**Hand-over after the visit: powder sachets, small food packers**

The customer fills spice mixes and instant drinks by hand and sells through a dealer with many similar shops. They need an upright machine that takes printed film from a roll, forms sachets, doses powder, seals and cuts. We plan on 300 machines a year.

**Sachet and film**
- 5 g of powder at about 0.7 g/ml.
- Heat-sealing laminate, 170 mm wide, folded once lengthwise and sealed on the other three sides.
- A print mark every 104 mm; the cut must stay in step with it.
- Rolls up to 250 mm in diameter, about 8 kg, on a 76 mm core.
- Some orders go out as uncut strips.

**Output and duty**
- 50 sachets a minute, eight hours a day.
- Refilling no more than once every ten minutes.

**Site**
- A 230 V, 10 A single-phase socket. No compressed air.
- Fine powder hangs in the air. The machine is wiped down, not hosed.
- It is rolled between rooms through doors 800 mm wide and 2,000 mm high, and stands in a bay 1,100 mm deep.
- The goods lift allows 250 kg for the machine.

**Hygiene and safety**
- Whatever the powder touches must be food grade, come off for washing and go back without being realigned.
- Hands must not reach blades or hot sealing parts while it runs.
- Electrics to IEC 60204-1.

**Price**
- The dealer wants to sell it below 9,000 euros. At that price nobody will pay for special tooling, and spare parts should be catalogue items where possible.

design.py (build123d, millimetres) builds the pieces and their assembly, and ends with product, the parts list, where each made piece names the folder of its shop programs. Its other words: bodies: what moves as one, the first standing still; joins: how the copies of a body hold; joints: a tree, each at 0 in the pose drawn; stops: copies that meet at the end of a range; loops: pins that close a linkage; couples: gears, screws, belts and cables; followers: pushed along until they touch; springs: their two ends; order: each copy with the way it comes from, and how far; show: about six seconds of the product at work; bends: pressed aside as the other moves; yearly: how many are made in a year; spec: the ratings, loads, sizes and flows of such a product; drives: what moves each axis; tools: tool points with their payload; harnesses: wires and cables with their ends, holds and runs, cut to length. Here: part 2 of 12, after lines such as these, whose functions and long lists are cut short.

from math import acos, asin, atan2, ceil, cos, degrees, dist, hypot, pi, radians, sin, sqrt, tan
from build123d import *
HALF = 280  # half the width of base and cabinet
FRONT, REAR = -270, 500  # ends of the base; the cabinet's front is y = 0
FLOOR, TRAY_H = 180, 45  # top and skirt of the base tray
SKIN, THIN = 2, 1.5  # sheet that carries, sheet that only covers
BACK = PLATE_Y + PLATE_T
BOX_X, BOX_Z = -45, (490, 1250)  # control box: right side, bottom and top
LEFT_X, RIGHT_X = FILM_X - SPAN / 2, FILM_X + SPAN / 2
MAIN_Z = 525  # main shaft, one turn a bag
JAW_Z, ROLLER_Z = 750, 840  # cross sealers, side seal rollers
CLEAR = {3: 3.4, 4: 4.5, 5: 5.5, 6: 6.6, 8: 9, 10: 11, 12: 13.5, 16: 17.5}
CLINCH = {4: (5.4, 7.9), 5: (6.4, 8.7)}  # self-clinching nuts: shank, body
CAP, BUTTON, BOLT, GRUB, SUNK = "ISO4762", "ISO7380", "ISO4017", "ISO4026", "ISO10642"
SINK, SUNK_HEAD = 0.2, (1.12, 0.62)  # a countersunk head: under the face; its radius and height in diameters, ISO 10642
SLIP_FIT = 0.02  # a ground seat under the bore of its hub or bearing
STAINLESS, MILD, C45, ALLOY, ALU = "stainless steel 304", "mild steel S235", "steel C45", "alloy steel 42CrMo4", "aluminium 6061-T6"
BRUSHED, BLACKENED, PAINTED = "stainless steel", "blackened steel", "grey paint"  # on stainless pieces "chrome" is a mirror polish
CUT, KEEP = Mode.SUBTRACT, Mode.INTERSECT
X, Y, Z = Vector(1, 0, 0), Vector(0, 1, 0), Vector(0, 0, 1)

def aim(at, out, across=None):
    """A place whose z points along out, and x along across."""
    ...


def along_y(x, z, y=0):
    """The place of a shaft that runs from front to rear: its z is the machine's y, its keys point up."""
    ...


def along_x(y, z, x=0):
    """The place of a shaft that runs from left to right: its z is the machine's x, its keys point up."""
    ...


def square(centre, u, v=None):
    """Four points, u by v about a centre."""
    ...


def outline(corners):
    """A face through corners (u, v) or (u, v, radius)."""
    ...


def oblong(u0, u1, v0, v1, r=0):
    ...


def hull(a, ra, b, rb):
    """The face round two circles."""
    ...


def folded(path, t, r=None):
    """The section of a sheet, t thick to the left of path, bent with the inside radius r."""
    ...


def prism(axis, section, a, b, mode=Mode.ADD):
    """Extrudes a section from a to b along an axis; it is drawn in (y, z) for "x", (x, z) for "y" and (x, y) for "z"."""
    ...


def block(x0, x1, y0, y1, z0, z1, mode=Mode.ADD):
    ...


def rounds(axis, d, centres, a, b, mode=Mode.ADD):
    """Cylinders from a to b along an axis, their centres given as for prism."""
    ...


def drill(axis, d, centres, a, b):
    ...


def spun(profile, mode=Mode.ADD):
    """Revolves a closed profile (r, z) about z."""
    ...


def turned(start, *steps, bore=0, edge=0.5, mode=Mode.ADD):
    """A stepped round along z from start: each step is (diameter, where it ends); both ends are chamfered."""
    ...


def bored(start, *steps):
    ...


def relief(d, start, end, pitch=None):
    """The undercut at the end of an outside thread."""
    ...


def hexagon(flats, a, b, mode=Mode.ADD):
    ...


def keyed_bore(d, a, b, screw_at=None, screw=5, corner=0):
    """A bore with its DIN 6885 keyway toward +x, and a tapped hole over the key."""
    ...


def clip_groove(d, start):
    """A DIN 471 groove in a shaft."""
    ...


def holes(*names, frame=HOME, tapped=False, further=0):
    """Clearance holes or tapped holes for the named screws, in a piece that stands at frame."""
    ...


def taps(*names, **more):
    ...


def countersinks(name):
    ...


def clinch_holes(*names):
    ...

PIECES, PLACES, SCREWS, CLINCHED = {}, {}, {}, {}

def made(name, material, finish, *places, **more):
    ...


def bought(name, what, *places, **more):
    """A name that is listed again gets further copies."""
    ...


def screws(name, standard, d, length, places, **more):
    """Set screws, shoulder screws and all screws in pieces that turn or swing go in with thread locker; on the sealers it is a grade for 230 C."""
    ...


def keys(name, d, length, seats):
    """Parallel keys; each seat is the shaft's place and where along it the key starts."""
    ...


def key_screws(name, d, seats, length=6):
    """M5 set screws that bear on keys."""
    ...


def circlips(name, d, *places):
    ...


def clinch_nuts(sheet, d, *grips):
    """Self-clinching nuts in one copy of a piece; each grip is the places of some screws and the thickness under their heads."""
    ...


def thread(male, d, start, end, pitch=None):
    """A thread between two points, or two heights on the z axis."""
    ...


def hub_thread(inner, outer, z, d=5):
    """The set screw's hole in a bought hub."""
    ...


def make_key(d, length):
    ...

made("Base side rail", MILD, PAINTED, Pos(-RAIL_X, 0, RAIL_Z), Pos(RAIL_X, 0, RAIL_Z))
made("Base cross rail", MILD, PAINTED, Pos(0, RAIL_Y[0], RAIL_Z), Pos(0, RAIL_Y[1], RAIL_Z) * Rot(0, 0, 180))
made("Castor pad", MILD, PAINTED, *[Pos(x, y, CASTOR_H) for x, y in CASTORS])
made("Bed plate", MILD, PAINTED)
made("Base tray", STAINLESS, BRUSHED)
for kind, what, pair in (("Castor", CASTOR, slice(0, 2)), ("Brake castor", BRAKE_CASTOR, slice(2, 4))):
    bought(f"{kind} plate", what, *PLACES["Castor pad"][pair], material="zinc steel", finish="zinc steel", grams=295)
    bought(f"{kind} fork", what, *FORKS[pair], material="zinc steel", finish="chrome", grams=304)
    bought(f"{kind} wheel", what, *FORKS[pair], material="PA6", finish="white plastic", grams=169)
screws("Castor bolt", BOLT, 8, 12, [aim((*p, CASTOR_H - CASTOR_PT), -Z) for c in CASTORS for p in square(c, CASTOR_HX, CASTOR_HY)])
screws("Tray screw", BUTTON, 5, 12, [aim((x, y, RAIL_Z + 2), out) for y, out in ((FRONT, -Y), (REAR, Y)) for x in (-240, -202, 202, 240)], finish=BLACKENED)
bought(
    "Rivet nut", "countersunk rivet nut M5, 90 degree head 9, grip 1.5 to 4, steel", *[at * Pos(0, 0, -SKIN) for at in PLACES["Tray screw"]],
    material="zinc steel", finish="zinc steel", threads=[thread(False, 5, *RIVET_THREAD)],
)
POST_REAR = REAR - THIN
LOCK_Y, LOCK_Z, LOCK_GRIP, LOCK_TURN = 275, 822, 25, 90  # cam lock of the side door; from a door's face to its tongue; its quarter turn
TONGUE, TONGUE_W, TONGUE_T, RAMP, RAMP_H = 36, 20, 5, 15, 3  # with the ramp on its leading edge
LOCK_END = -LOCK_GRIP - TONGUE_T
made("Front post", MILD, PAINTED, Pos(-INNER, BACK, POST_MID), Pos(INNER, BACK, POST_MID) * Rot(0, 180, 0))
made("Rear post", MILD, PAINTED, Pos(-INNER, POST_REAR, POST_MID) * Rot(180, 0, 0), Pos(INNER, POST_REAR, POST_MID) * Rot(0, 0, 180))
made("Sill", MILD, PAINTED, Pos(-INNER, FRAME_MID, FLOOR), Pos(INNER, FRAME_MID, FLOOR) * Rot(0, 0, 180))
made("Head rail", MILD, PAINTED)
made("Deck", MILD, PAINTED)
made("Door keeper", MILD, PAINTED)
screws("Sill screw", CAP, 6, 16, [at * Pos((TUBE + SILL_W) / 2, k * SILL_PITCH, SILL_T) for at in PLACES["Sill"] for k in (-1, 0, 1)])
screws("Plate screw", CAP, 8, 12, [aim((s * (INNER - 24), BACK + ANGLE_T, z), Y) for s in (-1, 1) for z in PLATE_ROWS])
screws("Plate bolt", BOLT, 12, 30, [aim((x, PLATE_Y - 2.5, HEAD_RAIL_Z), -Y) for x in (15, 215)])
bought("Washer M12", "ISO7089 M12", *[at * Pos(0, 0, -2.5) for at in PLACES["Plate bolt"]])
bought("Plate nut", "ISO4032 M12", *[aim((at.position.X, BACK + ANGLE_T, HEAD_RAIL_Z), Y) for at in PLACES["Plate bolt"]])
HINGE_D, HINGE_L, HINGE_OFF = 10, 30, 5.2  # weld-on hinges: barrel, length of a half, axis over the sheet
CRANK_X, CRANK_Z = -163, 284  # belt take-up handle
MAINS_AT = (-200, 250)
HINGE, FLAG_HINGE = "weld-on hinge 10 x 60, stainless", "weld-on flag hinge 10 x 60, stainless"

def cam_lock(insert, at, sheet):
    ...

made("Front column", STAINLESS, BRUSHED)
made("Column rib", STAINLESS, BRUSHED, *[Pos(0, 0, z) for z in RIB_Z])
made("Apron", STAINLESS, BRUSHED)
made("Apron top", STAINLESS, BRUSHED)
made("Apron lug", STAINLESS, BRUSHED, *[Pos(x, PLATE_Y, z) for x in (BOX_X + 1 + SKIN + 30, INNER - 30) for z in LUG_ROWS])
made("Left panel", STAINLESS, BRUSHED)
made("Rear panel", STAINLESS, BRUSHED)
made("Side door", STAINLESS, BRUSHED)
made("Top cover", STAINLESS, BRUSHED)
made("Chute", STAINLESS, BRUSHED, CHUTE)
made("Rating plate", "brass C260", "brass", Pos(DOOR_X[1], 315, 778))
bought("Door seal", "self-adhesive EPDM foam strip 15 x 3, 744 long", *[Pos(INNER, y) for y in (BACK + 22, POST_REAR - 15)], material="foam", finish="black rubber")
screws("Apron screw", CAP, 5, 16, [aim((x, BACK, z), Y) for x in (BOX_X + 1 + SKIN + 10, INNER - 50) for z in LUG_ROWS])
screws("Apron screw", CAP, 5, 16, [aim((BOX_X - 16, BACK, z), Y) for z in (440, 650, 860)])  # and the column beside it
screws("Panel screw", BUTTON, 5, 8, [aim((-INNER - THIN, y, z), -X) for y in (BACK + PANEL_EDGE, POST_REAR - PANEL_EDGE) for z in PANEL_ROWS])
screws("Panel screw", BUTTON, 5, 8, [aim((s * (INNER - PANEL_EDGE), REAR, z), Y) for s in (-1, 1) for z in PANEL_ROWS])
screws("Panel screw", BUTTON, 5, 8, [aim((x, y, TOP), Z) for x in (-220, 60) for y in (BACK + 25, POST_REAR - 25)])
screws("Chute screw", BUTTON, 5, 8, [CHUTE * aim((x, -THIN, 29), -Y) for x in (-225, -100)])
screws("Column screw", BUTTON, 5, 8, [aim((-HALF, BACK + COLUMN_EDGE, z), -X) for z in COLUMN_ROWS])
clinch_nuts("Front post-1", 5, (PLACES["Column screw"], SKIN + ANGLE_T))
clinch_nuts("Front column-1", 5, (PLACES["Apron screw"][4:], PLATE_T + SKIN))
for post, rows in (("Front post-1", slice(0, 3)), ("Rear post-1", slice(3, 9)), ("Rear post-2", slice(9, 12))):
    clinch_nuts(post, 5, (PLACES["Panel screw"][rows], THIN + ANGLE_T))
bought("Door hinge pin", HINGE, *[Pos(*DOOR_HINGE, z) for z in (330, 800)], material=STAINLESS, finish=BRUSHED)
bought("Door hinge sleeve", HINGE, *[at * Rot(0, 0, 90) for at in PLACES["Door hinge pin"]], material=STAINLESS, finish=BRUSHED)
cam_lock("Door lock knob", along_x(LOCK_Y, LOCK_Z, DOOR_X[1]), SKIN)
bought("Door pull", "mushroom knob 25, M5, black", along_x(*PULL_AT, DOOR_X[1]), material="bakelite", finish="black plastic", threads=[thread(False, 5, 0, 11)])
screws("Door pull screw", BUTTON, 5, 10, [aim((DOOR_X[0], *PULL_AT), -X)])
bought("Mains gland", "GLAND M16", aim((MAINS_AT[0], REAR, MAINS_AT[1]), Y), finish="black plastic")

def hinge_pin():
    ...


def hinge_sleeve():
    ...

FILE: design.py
def make_lock():
    with BuildPart() as lock:
        spun([(6.05, 0.1 - LOCK_GRIP), (9.5, 0.1 - LOCK_GRIP), (9.5, 0), (20, 0), (20, 6, 4), (6.05, 6)])
    return lock.part


def lock_spindle(head_d, head_top):
    """The part that turns in a lock, with the square for its tongue."""
    turned(-LOCK_GRIP, (12, 6.05), (head_d, head_top))
    block(-3, 3, -3, 3, LOCK_END, -LOCK_GRIP)
    bored(LOCK_END, (4, LOCK_END + 10))


def make_lock_knob():
    with BuildPart() as knob:
        lock_spindle(24, 12)
        prism("y", [(-17, 11), (17, 11), (17, 26, 7), (-17, 26, 7)], -3, 3)
        turned(11, (14, 26), edge=0)  # lock cylinder
        block(-4, 4, -0.8, 0.8, 18, 26, CUT)
    return knob.part


def make_lock_insert():
    with BuildPart() as insert:  # the control box holds mains, and opens only with an 8 square key
        lock_spindle(16, 8)
        block(-4, 4, -4, 4, 8, 15)
    return insert.part


def make_panel_nut(d):
    with BuildPart() as nut:
        hexagon(d + 5, 0, 4)
        bored(0, (d, 4))
    return nut.part


def make_door_tongue():
    half, face = TONGUE_W / 2, -LOCK_GRIP
    with BuildPart() as tongue:
        prism("z", oblong(-half, TONGUE, -half, half, 6), LOCK_END, face)
        block(-3.1, 3.1, -3.1, 3.1, LOCK_END, face, CUT)
        prism("x", [(-half, face - RAMP_H), (-half, face), (RAMP_H / tan(radians(RAMP)) - half, face)], -half, TONGUE, CUT)  # draws the door onto its seal
    return tongue.part


def make_door_pull():
    with BuildPart() as pull:
        spun([(2.5, 0), (6, 0), (6, 10), (12.5, 14), (12.5, 21, 4), (0, 21), (0, 11), (2.5, 11)])
    return pull.part


def make_gland():
    with BuildPart() as gland:
        turned(-8, (16, 0), (15.2, 5.5), (21, 20), (17, 25))
        hexagon(19, 0, 3.5)
        bored(-8, (9, 5), (7.2, 20), (9, 25))
    return gland.part


# ================================================================ control box
BOX_MID, BOX_TOP_T, BOX_LIP = (BOX_X - HALF) / 2, 6, 18
FACE = FRONT - SKIN  # front of the fascia
BOX_INSIDE = (BOX_Z[0] + SKIN, BOX_Z[1] - BOX_TOP_T)
BOX_DOOR = (FRONT + SKIN + 3, -BOX_LIP - 1, BOX_INSIDE[0] + 2, BOX_INSIDE[1] - 2)  # its edges in y and z
REBATE_W, REBATE_T = 25, 3  # strips on which the door seals and latches
REBATE_X = LOCK_GRIP - REBATE_T - HALF
DOOR_LIP, BOX_SEAL_W = 8, 8  # the door's rim is folded back to lie flat on its seal
BOX_SEAL, BOX_SEAL_SHUT = 6, 4  # as sold, and with the door shut
SIDE_FASCIA_Z = 947
CABLE_WAY, CABLE_WAY_D = (BOX_MID, 620), 50  # through the back into the cabinet
BUTTON_Z, SWITCH_Z, METER_Z, CONTROLLER_Z, KEYPAD_Z, HEAT_Z, FUSE_Z = 1171, 1092, 997, (900, 800), 690, 589, 519
BUTTON_X, FUSE_X = [BOX_MID + k * 54 for k in (-1, 1)], [BOX_MID + k * 49 for k in (-1.5, -0.5, 0.5, 1.5)]
MARK_UNIT, DIAL_AT = (-120, 1119), (-128, 1002)  # on the right side
SENSOR_GLAND = (-240, 580)
TOP_GLANDS = [(-170, -16 - 32 * k) for k in range(3)]  # for dancer switch, feed motor and mark sensor
BOX_HINGE = (-HALF - HINGE_D / 2, -BOX_LIP - 1)
BOX_LOCK = (FRONT + 45, sum(BOX_Z) / 2)
SWITCH_CUT, METER_CUT, KEYPAD_CUT, HEAT_CUT, MARK_CUT = (62, 46), (68, 68), (92, 92), (16, 16), (138, 138)  # DIN 43700 cut-outs: 68, 92, 138
CASES = {  # cut-out, depth behind the panel, terminals in each of two columns
    "Main switch": (SWITCH_CUT, 50, 2), "Voltmeter": (METER_CUT, 45, 1), "Heat controller": (METER_CUT, 84, 7),
    "Keypad": (KEYPAD_CUT, 80, 9), "Heat switch": (HEAT_CUT, 26, 2), "Mark controller": (MARK_CUT, 55, 6),
}


def on_fascia(x, z):
    return aim((x, FACE, z), -Y, X)


def on_side(y, z):
    return aim((BOX_X + SKIN, y, z), X, Y)


made("Box shell", STAINLESS, BRUSHED)
made("Box back", STAINLESS, BRUSHED)
made("Box top", STAINLESS, BRUSHED)
made("Box bottom", STAINLESS, BRUSHED)
made("Box keeper", STAINLESS, BRUSHED, *[Pos(REBATE_X, y) for y in (FRONT + SKIN + REBATE_W / 2, -SKIN - REBATE_W / 2)])
made("Box ledge", STAINLESS, BRUSHED, *[Pos(REBATE_X, 0, z) for z in (BOX_INSIDE[0] + REBATE_W / 2, BOX_INSIDE[1] - REBATE_W / 2)])
bought("Box seal", "self-adhesive soft EPDM foam strip 8 x 6, 2 m long", Pos(REBATE_X, 0), material="foam", finish="black rubber")
made("Box door", STAINLESS, BRUSHED)
made("Fascia", "aluminium 5052-H32", "#e9f3ee paint")
made("Side fascia", "aluminium 5052-H32", "#dbe7e1 paint")
made("Name plate", "aluminium 5052-H32", "aluminium", Pos(BOX_X, -190, 922))
screws("Box bolt", CAP, 8, 16, [aim((x, -SKIN, z), -Y) for x in (BOX_MID - 75, BOX_MID + 75) for z in (525, 730, 935)])
bought("Box nut", "ISO7040 M8", *[aim(at.position + Y * 2 * SKIN, Y) for at in PLACES["Box bolt"]])
screws("Fascia screw", BUTTON, 4, 6, [on_fascia(BOX_MID + s * 106, BOX_Z[0] + 14 + k * 244) for s in (-1, 1) for k in range(4)])
screws("Side fascia screw", BUTTON, 4, 8, [on_side(y, z) for y in (-242, -20) for z in (SIDE_FASCIA_Z + 16, BOX_Z[1] - 14)])
clinch_nuts("Box shell-1", 4, (PLACES["Fascia screw"] + PLACES["Side fascia screw"], 2 * SKIN))
bought("Box hinge pin", FLAG_HINGE, *[Pos(*BOX_HINGE, z) for z in (620, 1120)], material=STAINLESS, finish=BRUSHED)
bought("Box hinge sleeve", FLAG_HINGE, *PLACES["Box hinge pin"], material=STAINLESS, finish=BRUSHED)
cam_lock("Box lock insert", aim((-HALF, *BOX_LOCK), -X, -Y), THIN)
for name, x, contact, colour in (("Stop button", BUTTON_X[0], "NC", "#b3161b plastic"), ("Start button", BUTTON_X[1], "NO", "#2a9d9a plastic")):
    bought(name, f"push button 22, 1 {contact}, 230 V 3 A", on_fascia(x, BUTTON_Z), material="PA6", finish=colour, grams=30, threads=[thread(True, 22, 0, -12, 1)])
bought("Button nut", "panel nut M22x1", *[on_fascia(x, BUTTON_Z) * Pos(0, 0, -SKIN - 4) for x in BUTTON_X], material="PA6", finish="black plastic", threads=[thread(False, 22, 0, 4, 1)])
bought("Fuse holder", "panel fuse holder 5 x 20 with time-lag fuse, 250 V 6.3 A", *[on_fascia(x, FUSE_Z) for x in FUSE_X], material="bakelite", finish="black plastic", grams=12, threads=[thread(True, 16, 0, -12, 1)])
bought("Fuse nut", "panel nut M16x1", *[at * Pos(0, 0, -SKIN - 4) for at in PLACES["Fuse holder"]], material="PA6", finish="black plastic", threads=[thread(False, 16, 0, 4, 1)])
bought("Heat switch", "lit latching push switch 22 x 22, snap-in, 230 V 6 A", *[on_fascia(x, HEAT_Z) for x in BUTTON_X], material="PC", finish="#b3161b plastic", grams=12)
for what, places, parts in (
    ("main switch with overload trip, snap-in, 2 poles, 230 V 10 A", [on_fascia(BOX_MID, SWITCH_Z)], (("Main switch", "#3a3a3c plastic", 110), ("Main switch face", "#f6efd9 plastic", 6))),
    ("panel voltmeter 72 x 72, 300 V", [on_fascia(BOX_MID, METER_Z)], (("Voltmeter", "white plastic", 150), ("Voltmeter glass", "#e4ecf4 plastic", 10), ("Voltmeter screw", "black plastic", 1))),
    ("PID temperature controller 72 x 72, snap-in, type K input, SSR output 12 V, 230 V 5 W", [on_fascia(BOX_MID, z) for z in CONTROLLER_Z], (("Heat controller", "#667274 plastic", 200), ("Heat display", "#23282e plastic", 8))),
    ("two-axis step controller 96 x 96 with keypad and counter, 24 V 5 W", [on_fascia(BOX_MID, KEYPAD_Z)], (("Keypad", "#5b6b6e plastic", 300), ("Keypad foil", "#c9f0f2 plastic", 8), ("Keypad display", "#9c1414 plastic", 5), ("Keypad keys", "#4aa9b4 plastic", 5))),
    ("print mark controller 144 x 144, 24 V 5 W", [on_side(*MARK_UNIT)], (("Mark controller", "black plastic", 450), ("Mark controller window", "#71838b plastic", 50))),
):
    for name, finish, grams in parts:
        bought(name, what, *places, material="ABS", finish=finish, grams=grams)
DIAL = "potentiometer 10 k, bush M10x0.75, shaft 6"
bought("Speed pot", DIAL, on_side(*DIAL_AT), material="zinc steel", finish="zinc steel", grams=25, threads=[thread(True, 10, -SKIN, 6, 0.75)])
bought("Speed pot shaft", DIAL, on_side(*DIAL_AT), material="brass", finish="steel", grams=5)
bought("Speed pot nut", "panel nut M10x0.75", on_side(*DIAL_AT), material="zinc steel", finish="zinc steel", threads=[thread(False, 10, 0, 4, 0.75)])
bought("Speed knob", "control knob 24, push-on, bore 6", on_side(*DIAL_AT), material="ABS", finish="aluminium", grams=8)
bought("Sensor gland", "GLAND M16", aim((BOX_X, *SENSOR_GLAND), X), finish="white plastic")
bought(
    "Gland nut", "panel nut M16x1.5", aim((MAINS_AT[0], POST_REAR, MAINS_AT[1]), -Y), aim((BOX_X - SKIN, *SENSOR_GLAND), -X),
    material="PA6", finish="black plastic", threads=[thread(False, 16, 0, 4, 1.5)],
)
bought("Top gland", "GLAND M12", *[Pos(*at, BOX_Z[1]) for at in TOP_GLANDS], finish="black plastic")


def box_plan():
    return [(2 - HALF, FRONT + SKIN), (BOX_X - SKIN, FRONT + SKIN, SKIN), (BOX_X - SKIN, -SKIN, SKIN), (SKIN - HALF, -SKIN, SKIN)]


def make_box_shell():
    with BuildPart() as shell:
        prism("z", folded([(-HALF, FRONT), (BOX_X, FRONT), (BOX_X, 0)], SKIN), *BOX_Z)
        prism("y", oblong(BOX_MID - 92, BOX_MID + 92, BOX_Z[0] + 12, BOX_Z[1] - 40, 5), FRONT, FRONT + SKIN, CUT)  # behind the fascia
        prism("x", oblong(-200, -40, SIDE_FASCIA_Z + 30, BOX_Z[1] - 50, 5), BOX_X - SKIN, BOX_X, CUT)  # behind the side fascia
        drill("x", 16.2, [SENSOR_GLAND], BOX_X - SKIN, BOX_X)
        drill("x", CLINCH[5][0], [DANCER_ANCHOR], BOX_X - SKIN, BOX_X)
        clinch_holes("Fascia screw", "Side fascia screw")
    return shell.part


def make_box_back():
    with BuildPart() as back:
        prism("z", folded([(BOX_X - SKIN, 0), (-HALF, 0), (-HALF, -BOX_LIP)], SKIN), *BOX_Z)
        drill("y", CABLE_WAY_D, [CABLE_WAY], -SKIN, 0)
        holes("Box bolt")
    return back.part


def make_box_top():
    with BuildPart() as top:
        prism("z", box_plan(), BOX_Z[1] - BOX_TOP_T, BOX_Z[1])
        taps("Mast foot screw")
        drill("z", 12, TOP_GLANDS, BOX_Z[1] - BOX_TOP_T, BOX_Z[1])  # gland M12 x 1.5
    return top.part


def make_top_gland():
    with BuildPart() as gland:
        spun([(0, -8), (6, -8), (6, 5.5), (8.4, 5.5), (8.4, 16.5), (6, 22), (0, 22)])
        hexagon(15, 0, 3.5)
        bored(-8, (7, 5), (5.8, 18), (7, 22))
    return gland.part


def make_box_bottom():
    with BuildPart() as bottom:
        prism("z", box_plan(), BOX_Z[0], BOX_Z[0] + SKIN)
    return bottom.part


def make_box_keeper():
    with BuildPart() as keeper:
        block(0, REBATE_T, -REBATE_W / 2, REBATE_W / 2, *BOX_INSIDE)
    return keeper.part


def make_box_ledge():
    with BuildPart() as ledge:
        block(0, REBATE_T, FRONT + SKIN + REBATE_W, -SKIN - REBATE_W, -REBATE_W / 2, REBATE_W / 2)
    return ledge.part


def make_box_seal():
    y0, y1, z0, z1 = BOX_DOOR
    with BuildPart() as strip:
        block(-BOX_SEAL, 0, y0, y1, z0, z1)
        block(-BOX_SEAL, 0, y0 + BOX_SEAL_W, y1 - BOX_SEAL_W, z0 + BOX_SEAL_W, z1 - BOX_SEAL_W, CUT)
    return strip.part


def make_box_door():
    (y0, y1, z0, z1), rim, corner = BOX_DOOR, REBATE_X - BOX_SEAL_SHUT, 2 * THIN + 0.5
    with BuildPart() as door:
        prism("z", folded([(rim, y1 - DOOR_LIP), (rim, y1), (-HALF, y1), (-HALF, y0), (rim, y0), (rim, y0 + DOOR_LIP)], THIN), z0 + corner, z1 - corner)
        prism("y", folded([(rim, z1), (-HALF, z1), (-HALF, z0), (rim, z0)], THIN), y0 + corner, y1 - corner)
        for z in (z0, z1 - THIN):  # the short flanges close the corners
            block(2 * THIN - HALF, rim, y0, y1, z, z + THIN)
        drill("x", 19.2, [BOX_LOCK], -HALF, THIN - HALF)
    return door.part


def make_box_hinge_pin():
    with BuildPart() as pin:
        hinge_pin()
        block(HINGE_D / 2 - THIN, HINGE_D / 2, 1, 16, 5 - HINGE_L, -1)
    return pin.part


def make_box_hinge_sleeve():
    with BuildPart() as sleeve:
        hinge_sleeve()
        block(HINGE_D / 2 - THIN, HINGE_D / 2, -16, -1, 1, HINGE_L - 5)
    return sleeve.part


def cut_out(centre, size):
    return oblong(centre[0] - size[0] / 2, centre[0] + size[0] / 2, centre[1] - size[1] / 2, centre[1] + size[1] / 2)


def make_fascia():
    with BuildPart() as fascia:
        prism("y", oblong(3 - HALF, BOX_X - 3, BOX_Z[0] + 1, BOX_Z[1] - 1, 3), FACE, FRONT)
        for z, size in ((SWITCH_Z, SWITCH_CUT), (METER_Z, METER_CUT), *[(z, METER_CUT) for z in CONTROLLER_Z], (KEYPAD_Z, KEYPAD_CUT)):
            prism("y", cut_out((BOX_MID, z), size), FACE, FRONT, CUT)
        for x in BUTTON_X:
            prism("y", cut_out((x, HEAT_Z), HEAT_CUT), FACE, FRONT, CUT)
        drill("y", 22.5, [(x, BUTTON_Z) for x in BUTTON_X], FACE, FRONT)  # 22 hole
        drill("y", 16.2, [(x, FUSE_Z) for x in FUSE_X], FACE, FRONT)
        holes("Fascia screw")
    return fascia.part


def make_side_fascia():
    with BuildPart() as fascia:
        prism("x", oblong(FRONT + 5, -5, SIDE_FASCIA_Z, BOX_Z[1] - 1, 3), BOX_X, BOX_X + SKIN)
        prism("x", cut_out(MARK_UNIT, MARK_CUT), BOX_X, BOX_X + SKIN, CUT)
        drill("x", 10.2, [DIAL_AT], BOX_X, BOX_X + SKIN)
        drill("x", CLEAR[5], [DANCER_ANCHOR], BOX_X, BOX_X + SKIN)
        holes("Side fascia screw")
    return fascia.part


def make_name_plate():
    with BuildPart() as plate:
        prism("x", oblong(-70, 70, -19, 19, 3), 0, 0.5)
    return plate.part


def case_terminals(name):
    """Where the screw terminals stand on an instrument's back: up the left column, then up the right."""
    cut, _, count = CASES[name]
    return [(s * 0.3 * cut[0], (k - (count - 1) / 2) * 8) for s in (-1, 1) for k in range(count)]


def panel_case(name, w, h, proud):
    """A bezel on z = 0, its body through the cut-out, two catches behind the panel and screw terminals on its back."""
    cut, depth, _ = CASES[name]
    u, v = cut[0] / 2 - 0.2, cut[1] / 2 - 0.2
    prism("z", oblong(-w / 2, w / 2, -h / 2, h / 2, 2), 0, proud)
    block(-u, u, -v, v, -depth, 0)
    for s in (-1, 1):
        prism("y", [(s * u, -SKIN), (s * (u + 0.7), -SKIN), (s * u, -SKIN - 8)], -v / 3, v / 3)
    rounds("z", 4, case_terminals(name), -depth - 4, -depth)


def make_main_switch():
    with BuildPart() as switch:
        panel_case("Main switch", 74, 58, 6)
        block(-32, 32, -24, 24, 4, 6, CUT)
        prism("z", hull((-17, -10), 8, (-17, 10), 8), 4, 13)  # rocker
    return switch.part


def make_main_switch_face():
    with BuildPart() as face:
        block(-32, 32, -24, 24, 4, 6)
        prism("z", hull((-17, -10), 8, (-17, 10), 8), 4, 6, CUT)
        prism("z", oblong(6, 26, -18, 18, 2), 6, 7)  # trip flag
    return face.part


def make_voltmeter():
    with BuildPart() as meter:
        panel_case("Voltmeter", 72, 72, 7)
        block(-32, 32, -16, 32, 5, 7, CUT)
        drill("z", 9, [(0, -27)], 4, 7)
        drill("z", 11, [(0, -27)], 2, 4)
    return meter.part


def make_inlay(u0, u1, v0, v1, z0, z1):
    """The window or display of an instrument."""
    with BuildPart() as inlay:
        block(u0, u1, v0, v1, z0, z1)
    return inlay.part


def make_voltmeter_screw():
    with BuildPart() as screw:
        rounds("z", 11, [(0, -27)], 2, 4)
        rounds("z", 9, [(0, -27)], 4, 8)
        block(-5, 5, -27.5, -26.5, 7, 8, CUT)
    return screw.part


def make_heat_controller():
    with BuildPart() as controller:
        panel_case("Heat controller", 72, 72, 11)
        block(-29, 29, -12, 30, 9, 11, CUT)
        for k in range(4):
            prism("z", oblong(15 * k - 28, 15 * k - 17, -28, -20, 2), 11, 12)
    return controller.part


def make_keypad():
    with BuildPart() as keypad:
        panel_case("Keypad", 102, 100, 14)
        block(-48, 48, -47, 47, 12, 14, CUT)
    return keypad.part


def keypad_keys(mode):
    block(-34, 16, 4, 14, 13, 14.6, mode)  # counter
    for k in range(10):
        prism("z", cut_out((16 * (k % 5) - 32, -14 - 17 * (k // 5)), (11, 11)), 13, 14.6, mode)


def make_keypad_foil():
    with BuildPart() as foil:
        block(-48, 48, -47, 47, 13, 14)
        block(-35, 35, 20, 37, 13, 14, CUT)
        keypad_keys(CUT)
    return foil.part


def make_keypad_keys():
    with BuildPart() as mat:
        block(-48, 48, -47, 47, 12, 13)
        keypad_keys(Mode.ADD)
    return mat.part


def make_mark_controller():
    with BuildPart() as controller:
        panel_case("Mark controller", 152, 152, 5)
        block(-65, 65, -66, 66, 2, 5, CUT)
    return controller.part


def make_mark_controller_window():
    with BuildPart() as window:
        block(-65, 65, -66, 66, 2, 4)
        rounds("z", 16, [(0, v) for v in (-45, -10, 38)], 4, 10)  # trimmers
    return window.part


def make_heat_switch():
    with BuildPart() as switch:
        panel_case("Heat switch", 22, 22, 4)
        prism("z", oblong(-9, 9, -9, 9, 1.5), 4, 9)
    return switch.part


def make_push_button():
    with BuildPart() as button:
        spun([(0, -38), (9.5, -38), (9.5, -12), (11, -12), (11, 0), (14.5, 0), (14.5, 8, 2), (11, 8), (11, 12, 2), (0, 12)])
        rounds("z", 4, [(-5, 0), (5, 0)], -42, -38)
    return button.part


def make_fuse_holder():
    with BuildPart() as holder:
        turned(-30, (13, -12), (16, 0), (22, 3), (17, 13))
        for u in (-4, 4):  # solder tags
            block(u - 0.4, u + 0.4, -2, 2, -36, -30)
        block(-6, 6, -0.7, 0.7, 11.5, 13, CUT)
    return holder.part


def make_speed_pot():
    with BuildPart() as pot:
        turned(-16, (24, -SKIN), (10, 6))
        bored(-12, (6.05, 6))
        rounds("z", 1.5, [(u, 0) for u in (-5, 0, 5)], -20, -16)
    return pot.part


def make_speed_pot_shaft():
    with BuildPart() as shaft:
        turned(-12, (6, 15))
        block(1.5, 3, -3, 3, 7, 15, CUT)
    return shaft.part


def make_speed_knob():
    with BuildPart() as knob:
        spun([(9.5, 1), (12, 1), (10.5, 18, 1.5), (0, 18), (0, 15), (3, 15), (3, 7), (9.5, 7)])
        block(1.5, 3.5, -3, 3, 7, 15)
        block(-0.5, 0.5, 3, 12, 17.4, 18, CUT)  # pointer
    return knob.part


# ================================================================ main drive
REDUCER_Y, OUTPUT_Z, WORM_Z, WORM_RATIO = 60, FLOOR + 50, FLOOR + 90, 20  # worm box 040
WORM_D, WORM_END = 11, 85  # ends of the reducer's worm: diameter, reach from its middle
REDUCER_HOLES, REDUCER_FOOT, WHEEL_END = (70, 60), 6.5, 39  # its feet; reach of its hollow shaft
WHEEL_KEY, OUTPUT_CLIP = 50, REDUCER_Y - WHEEL_END - 1.3
SLIDE_T, SLIDE_TRAVEL = 8, (-12, 22)  # to lay the belt, and to take it up by 5 per cent
MOTOR_H = 71  # shaft height
MOTOR_A = 112  # foot holes' spacing across the shaft
MOTOR_B = 90  # foot holes' spacing along the shaft
MOTOR_C = 45  # shaft's shoulder to the first foot holes
MOTOR_K = 7  # foot holes
MOTOR_HA = 9  # foot thickness
MOTOR_D = 14  # shaft diameter
MOTOR_E = 30  # shaft length from its shoulder
MOTOR_F = 5  # key width
MOTOR_GA = 16  # shaft's underside to the key's top
MOTOR_KEY = 20  # key length
MOTOR_TAP = 5  # centre thread in the shaft's end
MOTOR_AC = 138  # housing diameter over the fins
MOTOR_LB = 213  # length behind the shaft's shoulder
MOTOR_AD = 112  # axis to the top of the terminal box
MOTOR_BOX = 94  # terminal box width and length
MOTOR_X, MOTOR_Y, MOTOR_Z = 28, 348, FLOOR + SLIDE_T + MOTOR_H  # shaft shoulder of the IEC 71 B3 motor
MOTOR_FEET = square((MOTOR_X - MOTOR_C - MOTOR_B / 2, MOTOR_Y), MOTOR_B, MOTOR_A)
SLIDE_PINS = square((-85, 332), 190, 166)
LUG_Y, TAKE_UP_THREAD, BOSS_END, THRUST_T = (212, 232), (185, 256), 8, 1.5
TAKE_UP_D, TAKE_UP_BORE, TAKE_UP_END = 12, 12.1, -56  # take-up screw: diameter, bore of its boss and hub, outer end
HANDLE_AT, HANDLE_HUB, HANDLE_STUD, HANDLE_PITCH, HANDLE_THREAD = -45, 32, 10, 1.25, 11.5  # its handle: place, hub, and size, pitch and length of the screwed end
BELT_X, MOTOR_PULLEY, WORM_PULLEY = 38, 75, 95  # plane and pitch diameters, section A
V_RIM, V_SCREW, V_HUB = 9, 12.5, 17  # from a V-pulley's groove: face of the rim, set screw, end of the hub
V_TOP, V_OVER, V_DEEP, V_BELT_H, V_ANGLE = 13, 3.3, 12, 8, 34  # ISO 4183 section A: width, height over the pitch line, groove, belt, angle
CHAIN_PITCH, CHAIN_ROLLER, CHAIN_PLATE, SPROCKET_T = 9.525, 6.35, 8.2, 5.3  # 06B-1
SPROCKET_KEY, SPROCKET_SCREW = 18, 12  # length of the key; set screw, from the teeth
OUTPUT_D, MAIN_D = 18, 20  # shafts
DRIVE_CHAIN = dict(y=150, z=(OUTPUT_Z, MAIN_Z), teeth=(20, 20), links=82)
JAW_CHAIN = dict(y=180, z=(MAIN_Z, JAW_Z), teeth=(15, 30), links=70)
MAIN_HOUSING_D, MAIN_HOUSING_Y = 56, (92, 140)
CAM_Y, CAM_R, CAM_BRACKET_X = (204, 228), 36, LEFT_X - 55
CAM_T, CAM_SCREW, CAM_L = 6, 12, 18  # along a timing cam: lobe, set screw, hub
BRACKET_T = 3  # of cam switches and chain riders
MODULE, TEETH, FACE_W, BACKLASH = 1.5, 44, 16, 0.08  # all spur gears
GEAR_BORE, GEAR_HUB, GEAR_L, HUB_ROOT = 20, 38, FACE_W + 10, 1
GEAR_KEY_AT, GEAR_KEY, GEAR_SCREW = 3, 22, (FACE_W + GEAR_L) / 2
CUTTER_GEAR_Y = 72  # front of the cutter gears' teeth
DOG_Y, SLEEVE_Y, FORK_Y = (55, 62), 15, 22  # dog clutch: tooth, front of the sleeve, middle of its groove
LEVER_AT, LEVER_X, LEVER_L, LEVER_LEAN = (FORK_Y, 425), 334, 152, 11
LEVER_SEAT, LEVER_SEAT_D = (198, 238), 22  # sides and bore of the lever's bracket
LEVER_D, LEVER_HUB_L, LEVER_FLAT, LEVER_STUD = 12, 22, 9, 8  # its shaft and rod; its hub, and the flat that the rod is welded on; the ball's thread
LEVER_END = LEVER_X + LEVER_HUB_L / 2
LEVER_BORES = {"fork": LEVER_D + SLIP_FIT, "hub": LEVER_D + 0.1, "bush": LEVER_D + 0.2}
FORK_X, FORK_T, FORK_PIN, FEATHER = LEFT_X + 22, 15, 6, (10, 40)  # clutch fork and its pin; start and length of the sleeve's key
LEVER_CLIP = LEVER_SEAT[0] - 3.6
CLUTCH_STROKE, DOGS, DOG_PLAY = 8, [(-35, 35), (98, 142), (218, 262)], 5  # dogs, and their play at each side, in degrees
DOG_INSIDE, CLUTCH_D, CLUTCH_HUB, CLUTCH_BORE = 29, 40, 46, 26  # diameters: within the dogs, sleeve, gear's hub, seat of its bush
LEVER_SWING = degrees(CLUTCH_STROKE / (MAIN_Z - LEVER_AT[1]))
MAIN_CLIPS = (MAIN_HOUSING_Y[0] - 1.2, MAIN_HOUSING_Y[1], DOG_Y[1] - 1.3, SLEEVE_Y - CLUTCH_STROKE - 1.2)
INCH_STROKE, INCH_D, INCH_DOG_L = 8, 12, 34  # inching knob: push, shaft, dog on the worm
CLAW_H, CLAW_SLOT, CLAW_RAMP = 7, 6, (-5, 4)  # the dog's two claws: height, slot between them, and where their backs slope
INCH_TIP = LEFT_X + WORM_END + 10  # end of the blade that enters the dog
INCH_SCREWS, INCH_GRIP = [(25, -25), (25, 25), (-50, 0)], 12
INCH_SPRING_X, INCH_FLANGE_X, INCH_BOSS_X, INCH_FLATS_X, INCH_CAP_X, INCH_END = (HALF + out for out in (24, 30, 38, 62, 78, 80))
INCH_CAP_D, INCH_SKIRT = 40, (58, 7)  # the knob's cap; bore and length of its skirt
RIDER_Z, RIDER_R, RIDER_T, RIDER_SLOT = (440, 595), 60, 22, 35  # chain riders: heights, crown, thickness, travel
RIDER_SCREWS, RIDER_SLOTS = (-12, 12), (-11, 11)  # heights on their brackets
DETENT_Y, DETENT_HOLE, BALL_D, BALL_OUT = 46, 3.5, 4.5, 1.5  # ball plunger in the clutch sleeve, its two seats in the shaft
DETENT_NOSE = MAIN_D / 2 - SLIP_FIT + sqrt(BALL_D**2 - DETENT_HOLE**2) / 2 + BALL_OUT - BALL_D / 2


def pitch_radius(teeth):
    return CHAIN_PITCH / 2 / sin(pi / teeth)


def rider_back(chain, z):
    """The x of a rider's back when its crown touches the slack strand."""
    low, high = map(pitch_radius, chain["teeth"])
    lean = asin((high - low) / (chain["z"][1] - chain["z"][0]))
    return LEFT_X - (low + CHAIN_PLATE / 2 + RIDER_R) / cos(lean) - (z - chain["z"][0]) * tan(lean) + RIDER_R - RIDER_T


MOTOR = along_x(MOTOR_Y, MOTOR_Z, MOTOR_X)
WORM = along_x(REDUCER_Y, WORM_Z, LEFT_X)
OUTPUT, MAIN = along_y(LEFT_X, OUTPUT_Z), along_y(LEFT_X, MAIN_Z)
CRANK = along_y(CRANK_X, CRANK_Z) * Rot(0, 0, -105)
LEVER = along_x(*LEVER_AT)
INCH = along_x(REDUCER_Y, WORM_Z)
MAIN_MOTOR = "IEC foot motor 71 B3, 0.37 kW, 1370 rpm, 230/400 V"
REDUCER = "worm gearbox 040, ratio 20, right-hand, bore 18, double input shaft 11, 45 N m"
CHAIN = dict(material="steel", finish=BLACKENED)
PULLEY = dict(material="aluminium", finish="aluminium")
RUBBER = dict(material="rubber", finish="black rubber")
BRONZE = dict(material="sintered bronze", finish="bronze")
SWITCH = "inductive proximity switch M12x1, 4 mm, PNP 24 V"
PLUNGER = "ball plunger M8 x 16, slot, steel, 15 to 30 N"

made("Motor slide", MILD, PAINTED)
made("Slide lug", MILD, PAINTED, threads=[thread(False, TAKE_UP_D, (CRANK_X, LUG_Y[0], CRANK_Z), (CRANK_X, LUG_Y[1], CRANK_Z))])
made("Take-up screw", "stainless steel 303", BRUSHED, CRANK, threads=[thread(True, TAKE_UP_D, *TAKE_UP_THREAD)])
bought("Take-up washer", "bronze thrust washer 12 x 24 x 1.5", CRANK * Pos(0, 0, BOSS_END), **BRONZE)
circlips("Small clip", TAKE_UP_D, CRANK * Pos(0, 0, BOSS_END + THRUST_T))
made("Take-up boss", STAINLESS, BRUSHED, CRANK)
made("Take-up hub", STAINLESS, "chrome", CRANK, threads=[thread(False, HANDLE_STUD, (6, 0, HANDLE_AT), (HANDLE_HUB / 2, 0, HANDLE_AT), HANDLE_PITCH)])
made("Take-up handle", C45, "chrome", CRANK * aim((5, 0, HANDLE_AT), X), threads=[thread(True, HANDLE_STUD, 0, HANDLE_THREAD, HANDLE_PITCH)])
bought("Slide pin", "shoulder screw 8 x 8, M6, ISO 7379, 12.9", *[Pos(x, y, FLOOR) for x, y in SLIDE_PINS], material="steel", finish=BLACKENED, threads=[thread(True, 6, 0, -11)])
bought("Motor", MAIN_MOTOR, Pos(MOTOR_X, MOTOR_Y, FLOOR + SLIDE_T), material="aluminium", finish="#3d5a80 paint", grams=4080)
bought("Motor cowl", MAIN_MOTOR, *PLACES["Motor"], material="mild steel", finish="black paint", grams=180)
bought("Motor shaft", MAIN_MOTOR, *PLACES["Motor"], material=C45, finish="steel", grams=1740)
screws("Motor stud", SUNK, 6, 25, [aim((x, y, FLOOR + SINK), -Z) for x, y in MOTOR_FEET])
bought("Motor nut", "ISO7040 M6", *[Pos(x, y, FLOOR + SLIDE_T + MOTOR_HA) for x, y in MOTOR_FEET])
made("Motor pulley", ALU, "aluminium", along_x(MOTOR_Y, MOTOR_Z, BELT_X))
key_screws("V-pulley screw", MOTOR_D, [(PLACES["Motor pulley"][0], V_SCREW)])
bought("Reducer", REDUCER, Pos(LEFT_X, REDUCER_Y, FLOOR), material="aluminium", finish="#3d5a80 paint", grams=1600)
bought("Reducer worm", REDUCER, WORM, material="steel", finish="steel", grams=330)
bought("Reducer wheel", REDUCER, OUTPUT * Pos(0, 0, REDUCER_Y), material="steel", finish="steel", grams=370)
screws("Reducer screw", BOLT, 6, 16, [Pos(x, y, FLOOR + REDUCER_FOOT) for x, y in square((LEFT_X, REDUCER_Y), *REDUCER_HOLES)])
made("Worm pulley", ALU, "aluminium", along_x(REDUCER_Y, WORM_Z, BELT_X))
key_screws("V-pulley screw", WORM_D, [(PLACES["Worm pulley"][0], V_SCREW)])
bought("V-belt", "V-belt A32, section A, datum length 843", **RUBBER)
made("Output shaft", C45, "steel", OUTPUT)
keys("Wheel key", OUTPUT_D, WHEEL_KEY, [(OUTPUT, REDUCER_Y - WHEEL_KEY / 2)])
keys("Sprocket key", MAIN_D, SPROCKET_KEY, [(OUTPUT, DRIVE_CHAIN["y"] - 1)])
circlips("Output clip", OUTPUT_D, OUTPUT * Pos(0, 0, OUTPUT_CLIP))
bought("Output sprocket", "sprocket 06B-1, 20 teeth, bore 20, keyway 6", OUTPUT * Pos(0, 0, DRIVE_CHAIN["y"]), **CHAIN, threads=hub_thread(12.8, 21, SPROCKET_SCREW))
key_screws("Sprocket screw", MAIN_D, [(OUTPUT, DRIVE_CHAIN["y"] + SPROCKET_SCREW)])
bought("Drive chain", "roller chain 06B-1, straight plates, 82 links with its connecting link", PLACES["Output sprocket"][0], **CHAIN, grams=320)

made("Main housing", MILD, BLACKENED, MAIN)
screws("Main housing screw", CAP, 6, 16, [MAIN * Pos(*p, BACK + 8) for p in square((0, 0), 51)])
bought("Main bearing", "BEARING 6004", MAIN * Pos(0, 0, MAIN_HOUSING_Y[0]), MAIN * Pos(0, 0, MAIN_HOUSING_Y[1] - 12))
made("Main shaft", C45, "steel", MAIN)
circlips("Main clip", MAIN_D, *[MAIN * Pos(0, 0, y) for y in MAIN_CLIPS])
keys("Sprocket key", MAIN_D, SPROCKET_KEY, [(MAIN, DRIVE_CHAIN["y"] - 1), (MAIN, JAW_CHAIN["y"] - 1)])
keys("Feather key", MAIN_D, FEATHER[1], [(MAIN, FEATHER[0])])
bought("Main sprocket", "sprocket 06B-1, 20 teeth, bore 20, keyway 6, set screw M5", MAIN * Pos(0, 0, DRIVE_CHAIN["y"]), **CHAIN, threads=hub_thread(12.8, 21, SPROCKET_SCREW))

bought("Small sprocket", "sprocket 06B-1, 15 teeth, short hub 34, bore 20, keyway 6", MAIN * Pos(0, 0, JAW_CHAIN["y"]), **CHAIN, threads=hub_thread(12.8, 17, SPROCKET_SCREW))
key_screws("Hub screw", MAIN_D, [(MAIN, chain["y"] + SPROCKET_SCREW) for chain in (DRIVE_CHAIN, JAW_CHAIN)], 5)
bought("Jaw chain", "roller chain 06B-1, straight plates, 70 links with its connecting link", PLACES["Small sprocket"][0], **CHAIN, grams=275)
made("Timing cam", MILD, "zinc steel", *[MAIN * Pos(0, 0, y) * Rot(0, 0, turn) for y, turn in zip(CAM_Y, (-90, 70))])  # stop with the jaws open; dose
screws("Cam screw", GRUB, 5, 6, [at * aim((MAIN_D / 2 + 6, 0, CAM_SCREW), X) for at in PLACES["Timing cam"]])
made("Cam bracket", "steel DC01", "zinc steel")
screws("Cam bracket screw", CAP, 5, 10, [aim((CAM_BRACKET_X - 22, BACK + BRACKET_T, MAIN_Z + s * 10), Y) for s in (-1, 1)])
bought("Cam switch", SWITCH, *[along_x(y + CAM_T / 2, MAIN_Z, CAM_BRACKET_X) for y in CAM_Y], material="brass", finish="nickel", grams=30, threads=[thread(True, 12, -23, 17, 1)])
made("Chain rider", "acetal (POM)", "white plastic", *[Pos(rider_back(chain, z), chain["y"], z) for chain, z in zip((DRIVE_CHAIN, JAW_CHAIN), RIDER_Z)])
made("Rider bracket", "steel DC01", "zinc steel", *[Pos(at.position.X, 0, at.position.Z) for at in PLACES["Chain rider"]])
screws("Rider screw", CAP, 5, 16, [at * aim((-BRACKET_T, 0, z), -X) for at in PLACES["Chain rider"] for z in RIDER_SCREWS])
screws("Rider bracket screw", CAP, 6, 12, [at * aim((-28, BACK + BRACKET_T + 1.6, z), Y) for at in PLACES["Rider bracket"] for z in RIDER_SLOTS])
bought("Rider washer", "ISO7089 M6", *[at * Pos(0, 0, -1.6) for at in PLACES["Rider bracket screw"]])

made("Clutch gear", C45, "steel", MAIN * Pos(0, 0, CUTTER_GEAR_Y))
bought("Clutch bush", "sintered bronze bush 20 x 26 x 28", MAIN * Pos(0, 0, DOG_Y[1]), **BRONZE)
made("Clutch sleeve", C45, "steel", MAIN)
bought("Detent plunger", PLUNGER, MAIN * aim((-DETENT_NOSE, 0, DETENT_Y), X), material="mild steel", finish=BLACKENED, threads=[thread(True, 8, -16, 0)])
bought("Detent ball", PLUNGER, *PLACES["Detent plunger"], material="hardened steel", finish="steel")
made("Clutch fork", MILD, BLACKENED, LEVER * Pos(0, 0, FORK_X))
bought("Fork pin", "ISO2338 6x16", along_x(FORK_Y, MAIN_Z, LEFT_X + 16))
screws("Fork screw", GRUB, 8, 8, [PLACES["Clutch fork"][0] * Rot(0, 0, LEVER_LEAN) * aim((-13, 0, FORK_T / 2), -X)])
made("Lever bracket", MILD, BLACKENED)
screws("Lever bracket screw", CAP, 6, 20, [aim((x, BACK, LEVER_AT[1]), Y) for x in (LEVER_SEAT[0] + 10, LEVER_SEAT[1] - 10)])
made("Lever bush", "acetal (POM)", "black plastic", LEVER)
made("Lever shaft", STAINLESS, "chrome", LEVER * Rot(0, 0, LEVER_LEAN))
made("Lever hub", STAINLESS, "chrome", *PLACES["Lever shaft"])
made("Lever rod", STAINLESS, "chrome", LEVER * Rot(0, 0, LEVER_LEAN) * aim((0, 0, LEVER_X), X), threads=[thread(True, LEVER_STUD, LEVER_L - 2, LEVER_L - 11.5)])
bought("Lever ball", "ball knob DIN 319, 32, M8, red", PLACES["Lever rod"][0] * Pos(0, 0, LEVER_L), material="bakelite", finish="#d01c14 plastic", threads=[thread(False, LEVER_STUD, -14, 1)])
bought("Washer M12", "ISO7089 M12", LEVER * Pos(0, 0, LEVER_CLIP + 1))
circlips("Small clip", LEVER_D, LEVER * Pos(0, 0, LEVER_CLIP))

made("Inching dog", C45, BLACKENED, WORM * Pos(0, 0, WORM_END - 26))
key_screws("Hub screw", WORM_D, [(WORM, WORM_END - 14)], 5)
made("Inching housing", ALU, "black paint", INCH)
screws("Inching screw", CAP, 5, 16, [INCH * Pos(*p, HALF + INCH_GRIP) for p in INCH_SCREWS], finish=BLACKENED)
made("Inching shaft", C45, "steel", INCH)
made("Inching spring", "spring steel", "steel", INCH * Pos(0, 0, INCH_SPRING_X))
made("Inching knob", "acetal (POM)", "black plastic", INCH)
made("Inching cap", ALU, "aluminium", INCH * Pos(0, 0, INCH_CAP_X))
screws("Knob screw", BUTTON, 5, 12, [INCH * Pos(0, 0, INCH_END)], finish=BLACKENED)


def make_motor_slide():
    with BuildPart() as slide:
        prism("z", oblong(-195, 25, LUG_Y[0] - 8, 440, 6), FLOOR, FLOOR + SLIDE_T)
        for x, y in SLIDE_PINS:
            prism("z", hull((x, y - SLIDE_TRAVEL[1]), 4.05, (x, y - SLIDE_TRAVEL[0]), 4.05), FLOOR, FLOOR + SLIDE_T, CUT)
        drill("z", 6, MOTOR_FEET, FLOOR, FLOOR + SLIDE_T)  # IEC 71 base
        countersinks("Motor stud")
    return slide.part


def make_slide_lug():
    with BuildPart() as lug:
        foot = FLOOR + SLIDE_T
        prism("y", [(CRANK_X - 4, foot), (CRANK_X + 56, foot), (CRANK_X + 14, CRANK_Z + 16, 6), (CRANK_X - 16, CRANK_Z + 16, 6), (CRANK_X - 16, foot + 40)], *LUG_Y)
        drill("y", TAKE_UP_D, [(CRANK_X, CRANK_Z)], *LUG_Y)
    return lug.part


def make_take_up_screw():
    with BuildPart() as screw:
        turned(TAKE_UP_END, (TAKE_UP_D, TAKE_UP_THREAD[1]), edge=1)
        clip_groove(TAKE_UP_D, BOSS_END + THRUST_T)
        block(5, 7, -6, 6, HANDLE_AT - 7, HANDLE_AT + 7, CUT)
    return screw.part


def make_take_up_boss():
    with BuildPart() as boss:
        spun([(TAKE_UP_BORE / 2, -30), (13, -30, 1), (13, -8), (20, -6, 2), (20, 0), (12, 0), (12, BOSS_END), (TAKE_UP_BORE / 2, BOSS_END)])
    return boss.part


def make_take_up_hub():
    with BuildPart() as hub:
        spun([(TAKE_UP_BORE / 2, -30.1), (HANDLE_HUB / 2, -30.1, 0.5), (HANDLE_HUB / 2, -62, 6), (0, -62), (0, TAKE_UP_END), (TAKE_UP_BORE / 2, TAKE_UP_END)])
        drill("x", HANDLE_STUD, [(0, HANDLE_AT)], 0, HANDLE_HUB)
    return hub.part


def make_take_up_handle():
    """Its screwed end clamps the hub on the screw's flat."""
    with BuildPart() as handle:
        spun([(0, 0), (4, 0), (5, 1), (5, 14), (9, 17), (6, 98, 4), (0, 98)])
        relief(HANDLE_STUD, HANDLE_THREAD, 14, HANDLE_PITCH)
    return handle.part


def motor_helper(part):
    return part.moved(Plane(origin=(0, 0, MOTOR_H), x_dir=(0, 1, 0), z_dir=(1, 0, 0)).location)  # drawn upright, then laid on its feet


def make_motor_housing():
    front, back = -0.14 * MOTOR_AC, -MOTOR_LB + 0.4 * MOTOR_AC  # the finned part
    with BuildPart() as housing:
        with Locations((0, 0, front)):
            Cylinder(MOTOR_AC * 0.44, front - back, align=(Align.CENTER, Align.CENTER, Align.MAX))
            Cylinder(MOTOR_AC * 0.48, MOTOR_AC * 0.12, align=(Align.CENTER, Align.CENTER, Align.MAX))  # front shield
            Cylinder(MOTOR_AC * 0.46, MOTOR_AC * 0.09, align=(Align.CENTER, Align.CENTER, Align.MIN))
            Cylinder(MOTOR_AC * 0.2, -front - 1, align=(Align.CENTER, Align.CENTER, Align.MIN))  # bearing seat
        long = MOTOR_B + 3 * MOTOR_K
        with Locations((0, -MOTOR_H, -MOTOR_C - MOTOR_B / 2)):
            with Locations((MOTOR_A / 2 + 1.4 * MOTOR_K, 0, 0)):
                Box(MOTOR_A / 2 + 1.4 * MOTOR_K - 0.26 * MOTOR_AC, MOTOR_HA, long, align=(Align.MAX, Align.MIN, Align.CENTER))  # feet
            with Locations((-MOTOR_A / 2 - 1.4 * MOTOR_K, 0, 0)):
                Box(MOTOR_A / 2 + 1.4 * MOTOR_K - 0.26 * MOTOR_AC, MOTOR_HA, long, align=(Align.MIN, Align.MIN, Align.CENTER))
            with Locations((0.3 * MOTOR_AC, 0, 0), (-0.3 * MOTOR_AC, 0, 0)):
                Box(0.08 * MOTOR_AC, MOTOR_H - 0.25 * MOTOR_AC, long, align=(Align.CENTER, Align.MIN, Align.CENTER))
        with Locations(*[Location((x, -MOTOR_H, z), (90, 0, 0)) for x in (-MOTOR_A / 2, MOTOR_A / 2) for z in (-MOTOR_C, -MOTOR_C - MOTOR_B)]):
            Cylinder(MOTOR_K / 2, 3 * MOTOR_HA, mode=Mode.SUBTRACT)
        with Locations((0, MOTOR_AD - 1, front - MOTOR_BOX * 0.62)):
            Box(MOTOR_BOX, MOTOR_AD - MOTOR_AC * 0.4, MOTOR_BOX, align=(Align.CENTER, Align.MAX, Align.CENTER))  # terminal box
        with Locations((0, MOTOR_AD - 4, front - MOTOR_BOX * 0.62)):
            Box(MOTOR_BOX + 4, 8, MOTOR_BOX + 4)  # its lid
            with GridLocations(MOTOR_BOX - 10, 0.1, 2, 1):
                with Locations((0, 4, MOTOR_BOX / 2 - 5), (0, 4, 5 - MOTOR_BOX / 2)):
                    Box(6, 2, 6, mode=Mode.SUBTRACT)  # screws, sunk
        with Locations(Location((MOTOR_BOX / 2, (MOTOR_AD + MOTOR_AC / 2) / 2 - 4, front - MOTOR_BOX * 0.62), (0, 90, 0))):
            Cylinder(MOTOR_AD * 0.08, 6)  # cable entry, plugged
        Cylinder(MOTOR_D / 2 + 0.1, 3 * MOTOR_LB, mode=Mode.SUBTRACT)
        with Locations((0, 0, (front + back) / 2)):
            Cylinder(0.22 * MOTOR_AC + 0.5, (front - back) / 2 + 6, mode=Mode.SUBTRACT)  # the rotor's room
        with BuildSketch(Plane.XY.offset(front)):
            with PolarLocations(MOTOR_AC * 0.45, 36):
                Rectangle(MOTOR_AC * 0.1, MOTOR_AC * 0.018)
        extrude(amount=back - front)  # cooling fins
    return motor_helper(housing.part)


def make_motor_cowl():
    with BuildPart() as cowl:
        with Locations((0, 0, -MOTOR_LB)):
            Cylinder(MOTOR_AC / 2, MOTOR_AC * 0.4, align=(Align.CENTER, Align.CENTER, Align.MIN))
        fillet(cowl.edges().group_by(Axis.Z)[0], MOTOR_AC * 0.05)
        with Locations((0, 0, 3 - MOTOR_LB)):
            Cylinder(MOTOR_AC * 0.47, MOTOR_AC, align=(Align.CENTER, Align.CENTER, Align.MIN), mode=Mode.SUBTRACT)
        with BuildSketch(Plane.XY.offset(-MOTOR_LB)):
            for k in (0.36, 0.3, 0.24, 0.18, 0.12):
                Circle(MOTOR_AC * (k + 0.018))
                Circle(MOTOR_AC * (k - 0.018), mode=Mode.SUBTRACT)
            with PolarLocations(0, 3):
                Rectangle(MOTOR_AC, MOTOR_AC * 0.04, mode=Mode.SUBTRACT)  # spokes
        extrude(amount=4, mode=Mode.SUBTRACT)  # air grille
    return motor_helper(cowl.part)


def make_motor_shaft():
    with BuildPart() as shaft:
        with Locations((0, 0, MOTOR_E)):
            Cylinder(MOTOR_D / 2, MOTOR_E + MOTOR_LB - 0.1 * MOTOR_AC, align=(Align.CENTER, Align.CENTER, Align.MAX))
        chamfer(shaft.edges().group_by(Axis.Z)[-1], MOTOR_D * 0.05)
        with Locations((0, MOTOR_GA - MOTOR_D / 2, MOTOR_E / 2)):
            Box(MOTOR_F, MOTOR_D / 2, MOTOR_KEY, align=(Align.CENTER, Align.MAX, Align.CENTER))  # key
        with Locations((0, 0, MOTOR_E)):
            Cylinder(MOTOR_TAP / 2, 4 * MOTOR_TAP, mode=Mode.SUBTRACT)
        with Locations((0, 0, 0.13 * MOTOR_AC - MOTOR_LB / 2)):
            Cylinder(0.22 * MOTOR_AC, MOTOR_LB / 2 - 0.27 * MOTOR_AC)  # rotor
        with Locations((0, 0, -MOTOR_LB + 0.2 * MOTOR_AC)):
            Cylinder(MOTOR_AC * 0.1, MOTOR_AC * 0.16)  # fan
            with PolarLocations(MOTOR_AC * 0.22, 7):
                Box(MOTOR_AC * 0.28, 3, MOTOR_AC * 0.16)
    return motor_helper(shaft.part)


def v_half(deep):
    """Half the width of a groove, so deep under its rim."""
    return V_TOP / 2 - deep * tan(radians(V_ANGLE / 2))


def make_v_pulley(pitch_d, bore):
    r, top, root = pitch_d / 2 + V_OVER, v_half(0), v_half(V_DEEP)
    with BuildPart() as pulley:
        spun([(0, -V_RIM), (r, -V_RIM), (r, -top), (r - V_DEEP, -root), (r - V_DEEP, root), (r, top), (r, V_RIM), (16, V_RIM), (16, V_HUB), (0, V_HUB)])  # section A groove
        keyed_bore(bore, -V_RIM, V_HUB, V_SCREW)
    return pulley.part


def make_motor_pulley():
    return make_v_pulley(MOTOR_PULLEY, MOTOR_D)


def make_worm_pulley():
    return make_v_pulley(WORM_PULLEY, WORM_D)


def make_v_belt():
    path = Plane.YZ.offset(BELT_X) * hull((REDUCER_Y, WORM_Z), WORM_PULLEY / 2, (MOTOR_Y, MOTOR_Z), MOTOR_PULLEY / 2).outer_wire()
    with BuildPart() as belt:
        outward = (path @ 0 - Vector(BELT_X, REDUCER_Y, WORM_Z)).normalized()
        sweep(Plane(path @ 0, outward, path % 0) * outline([(V_OVER - deep, s * v_half(deep)) for deep, s in ((0, -1), (0, 1), (V_BELT_H, 1), (V_BELT_H, -1))]), path)
    return belt.part


def make_reducer():
    wheel, worm = [(0, OUTPUT_Z - FLOOR)], [(0, WORM_Z - FLOOR)]
    with BuildPart() as case:
        prism("y", oblong(-50, 50, 0, 121.5, 5), -20, 20)
        for z in (0, 115):
            block(-45, 45, -35.5, 35.5, z, z + REDUCER_FOOT)
        rounds("y", 70, wheel, -36.5, 36.5)
        rounds("y", 60, wheel, -38.5, 38.5)
        rounds("x", 52, worm, -55, 55)
        drill("y", 30.1, wheel, -WHEEL_END, WHEEL_END)
        drill("x", 15.1, worm, -55, 55)
        drill("y", 66, wheel, -10.1, 10.1)
        drill("x", 22, worm, -22.1, 22.1)
        drill("z", 6.5, square((0, 0), *REDUCER_HOLES), 0, REDUCER_FOOT)
    return case.part


def make_reducer_worm():
    with BuildPart() as worm:
        turned(-WORM_END, (WORM_D, -57), (15, -22), (19, 22), (15, 57), (WORM_D, WORM_END))
        for start in (2 - WORM_END, WORM_END - 27):
            add(Pos(0, 0, start) * make_key(WORM_D, 25))
    return worm.part


def make_reducer_wheel():
    with BuildPart() as wheel:
        turned(-WHEEL_END, (30, -10), (60, 10), (30, WHEEL_END))
        keyed_bore(OUTPUT_D, -WHEEL_END, WHEEL_END)
    return wheel.part
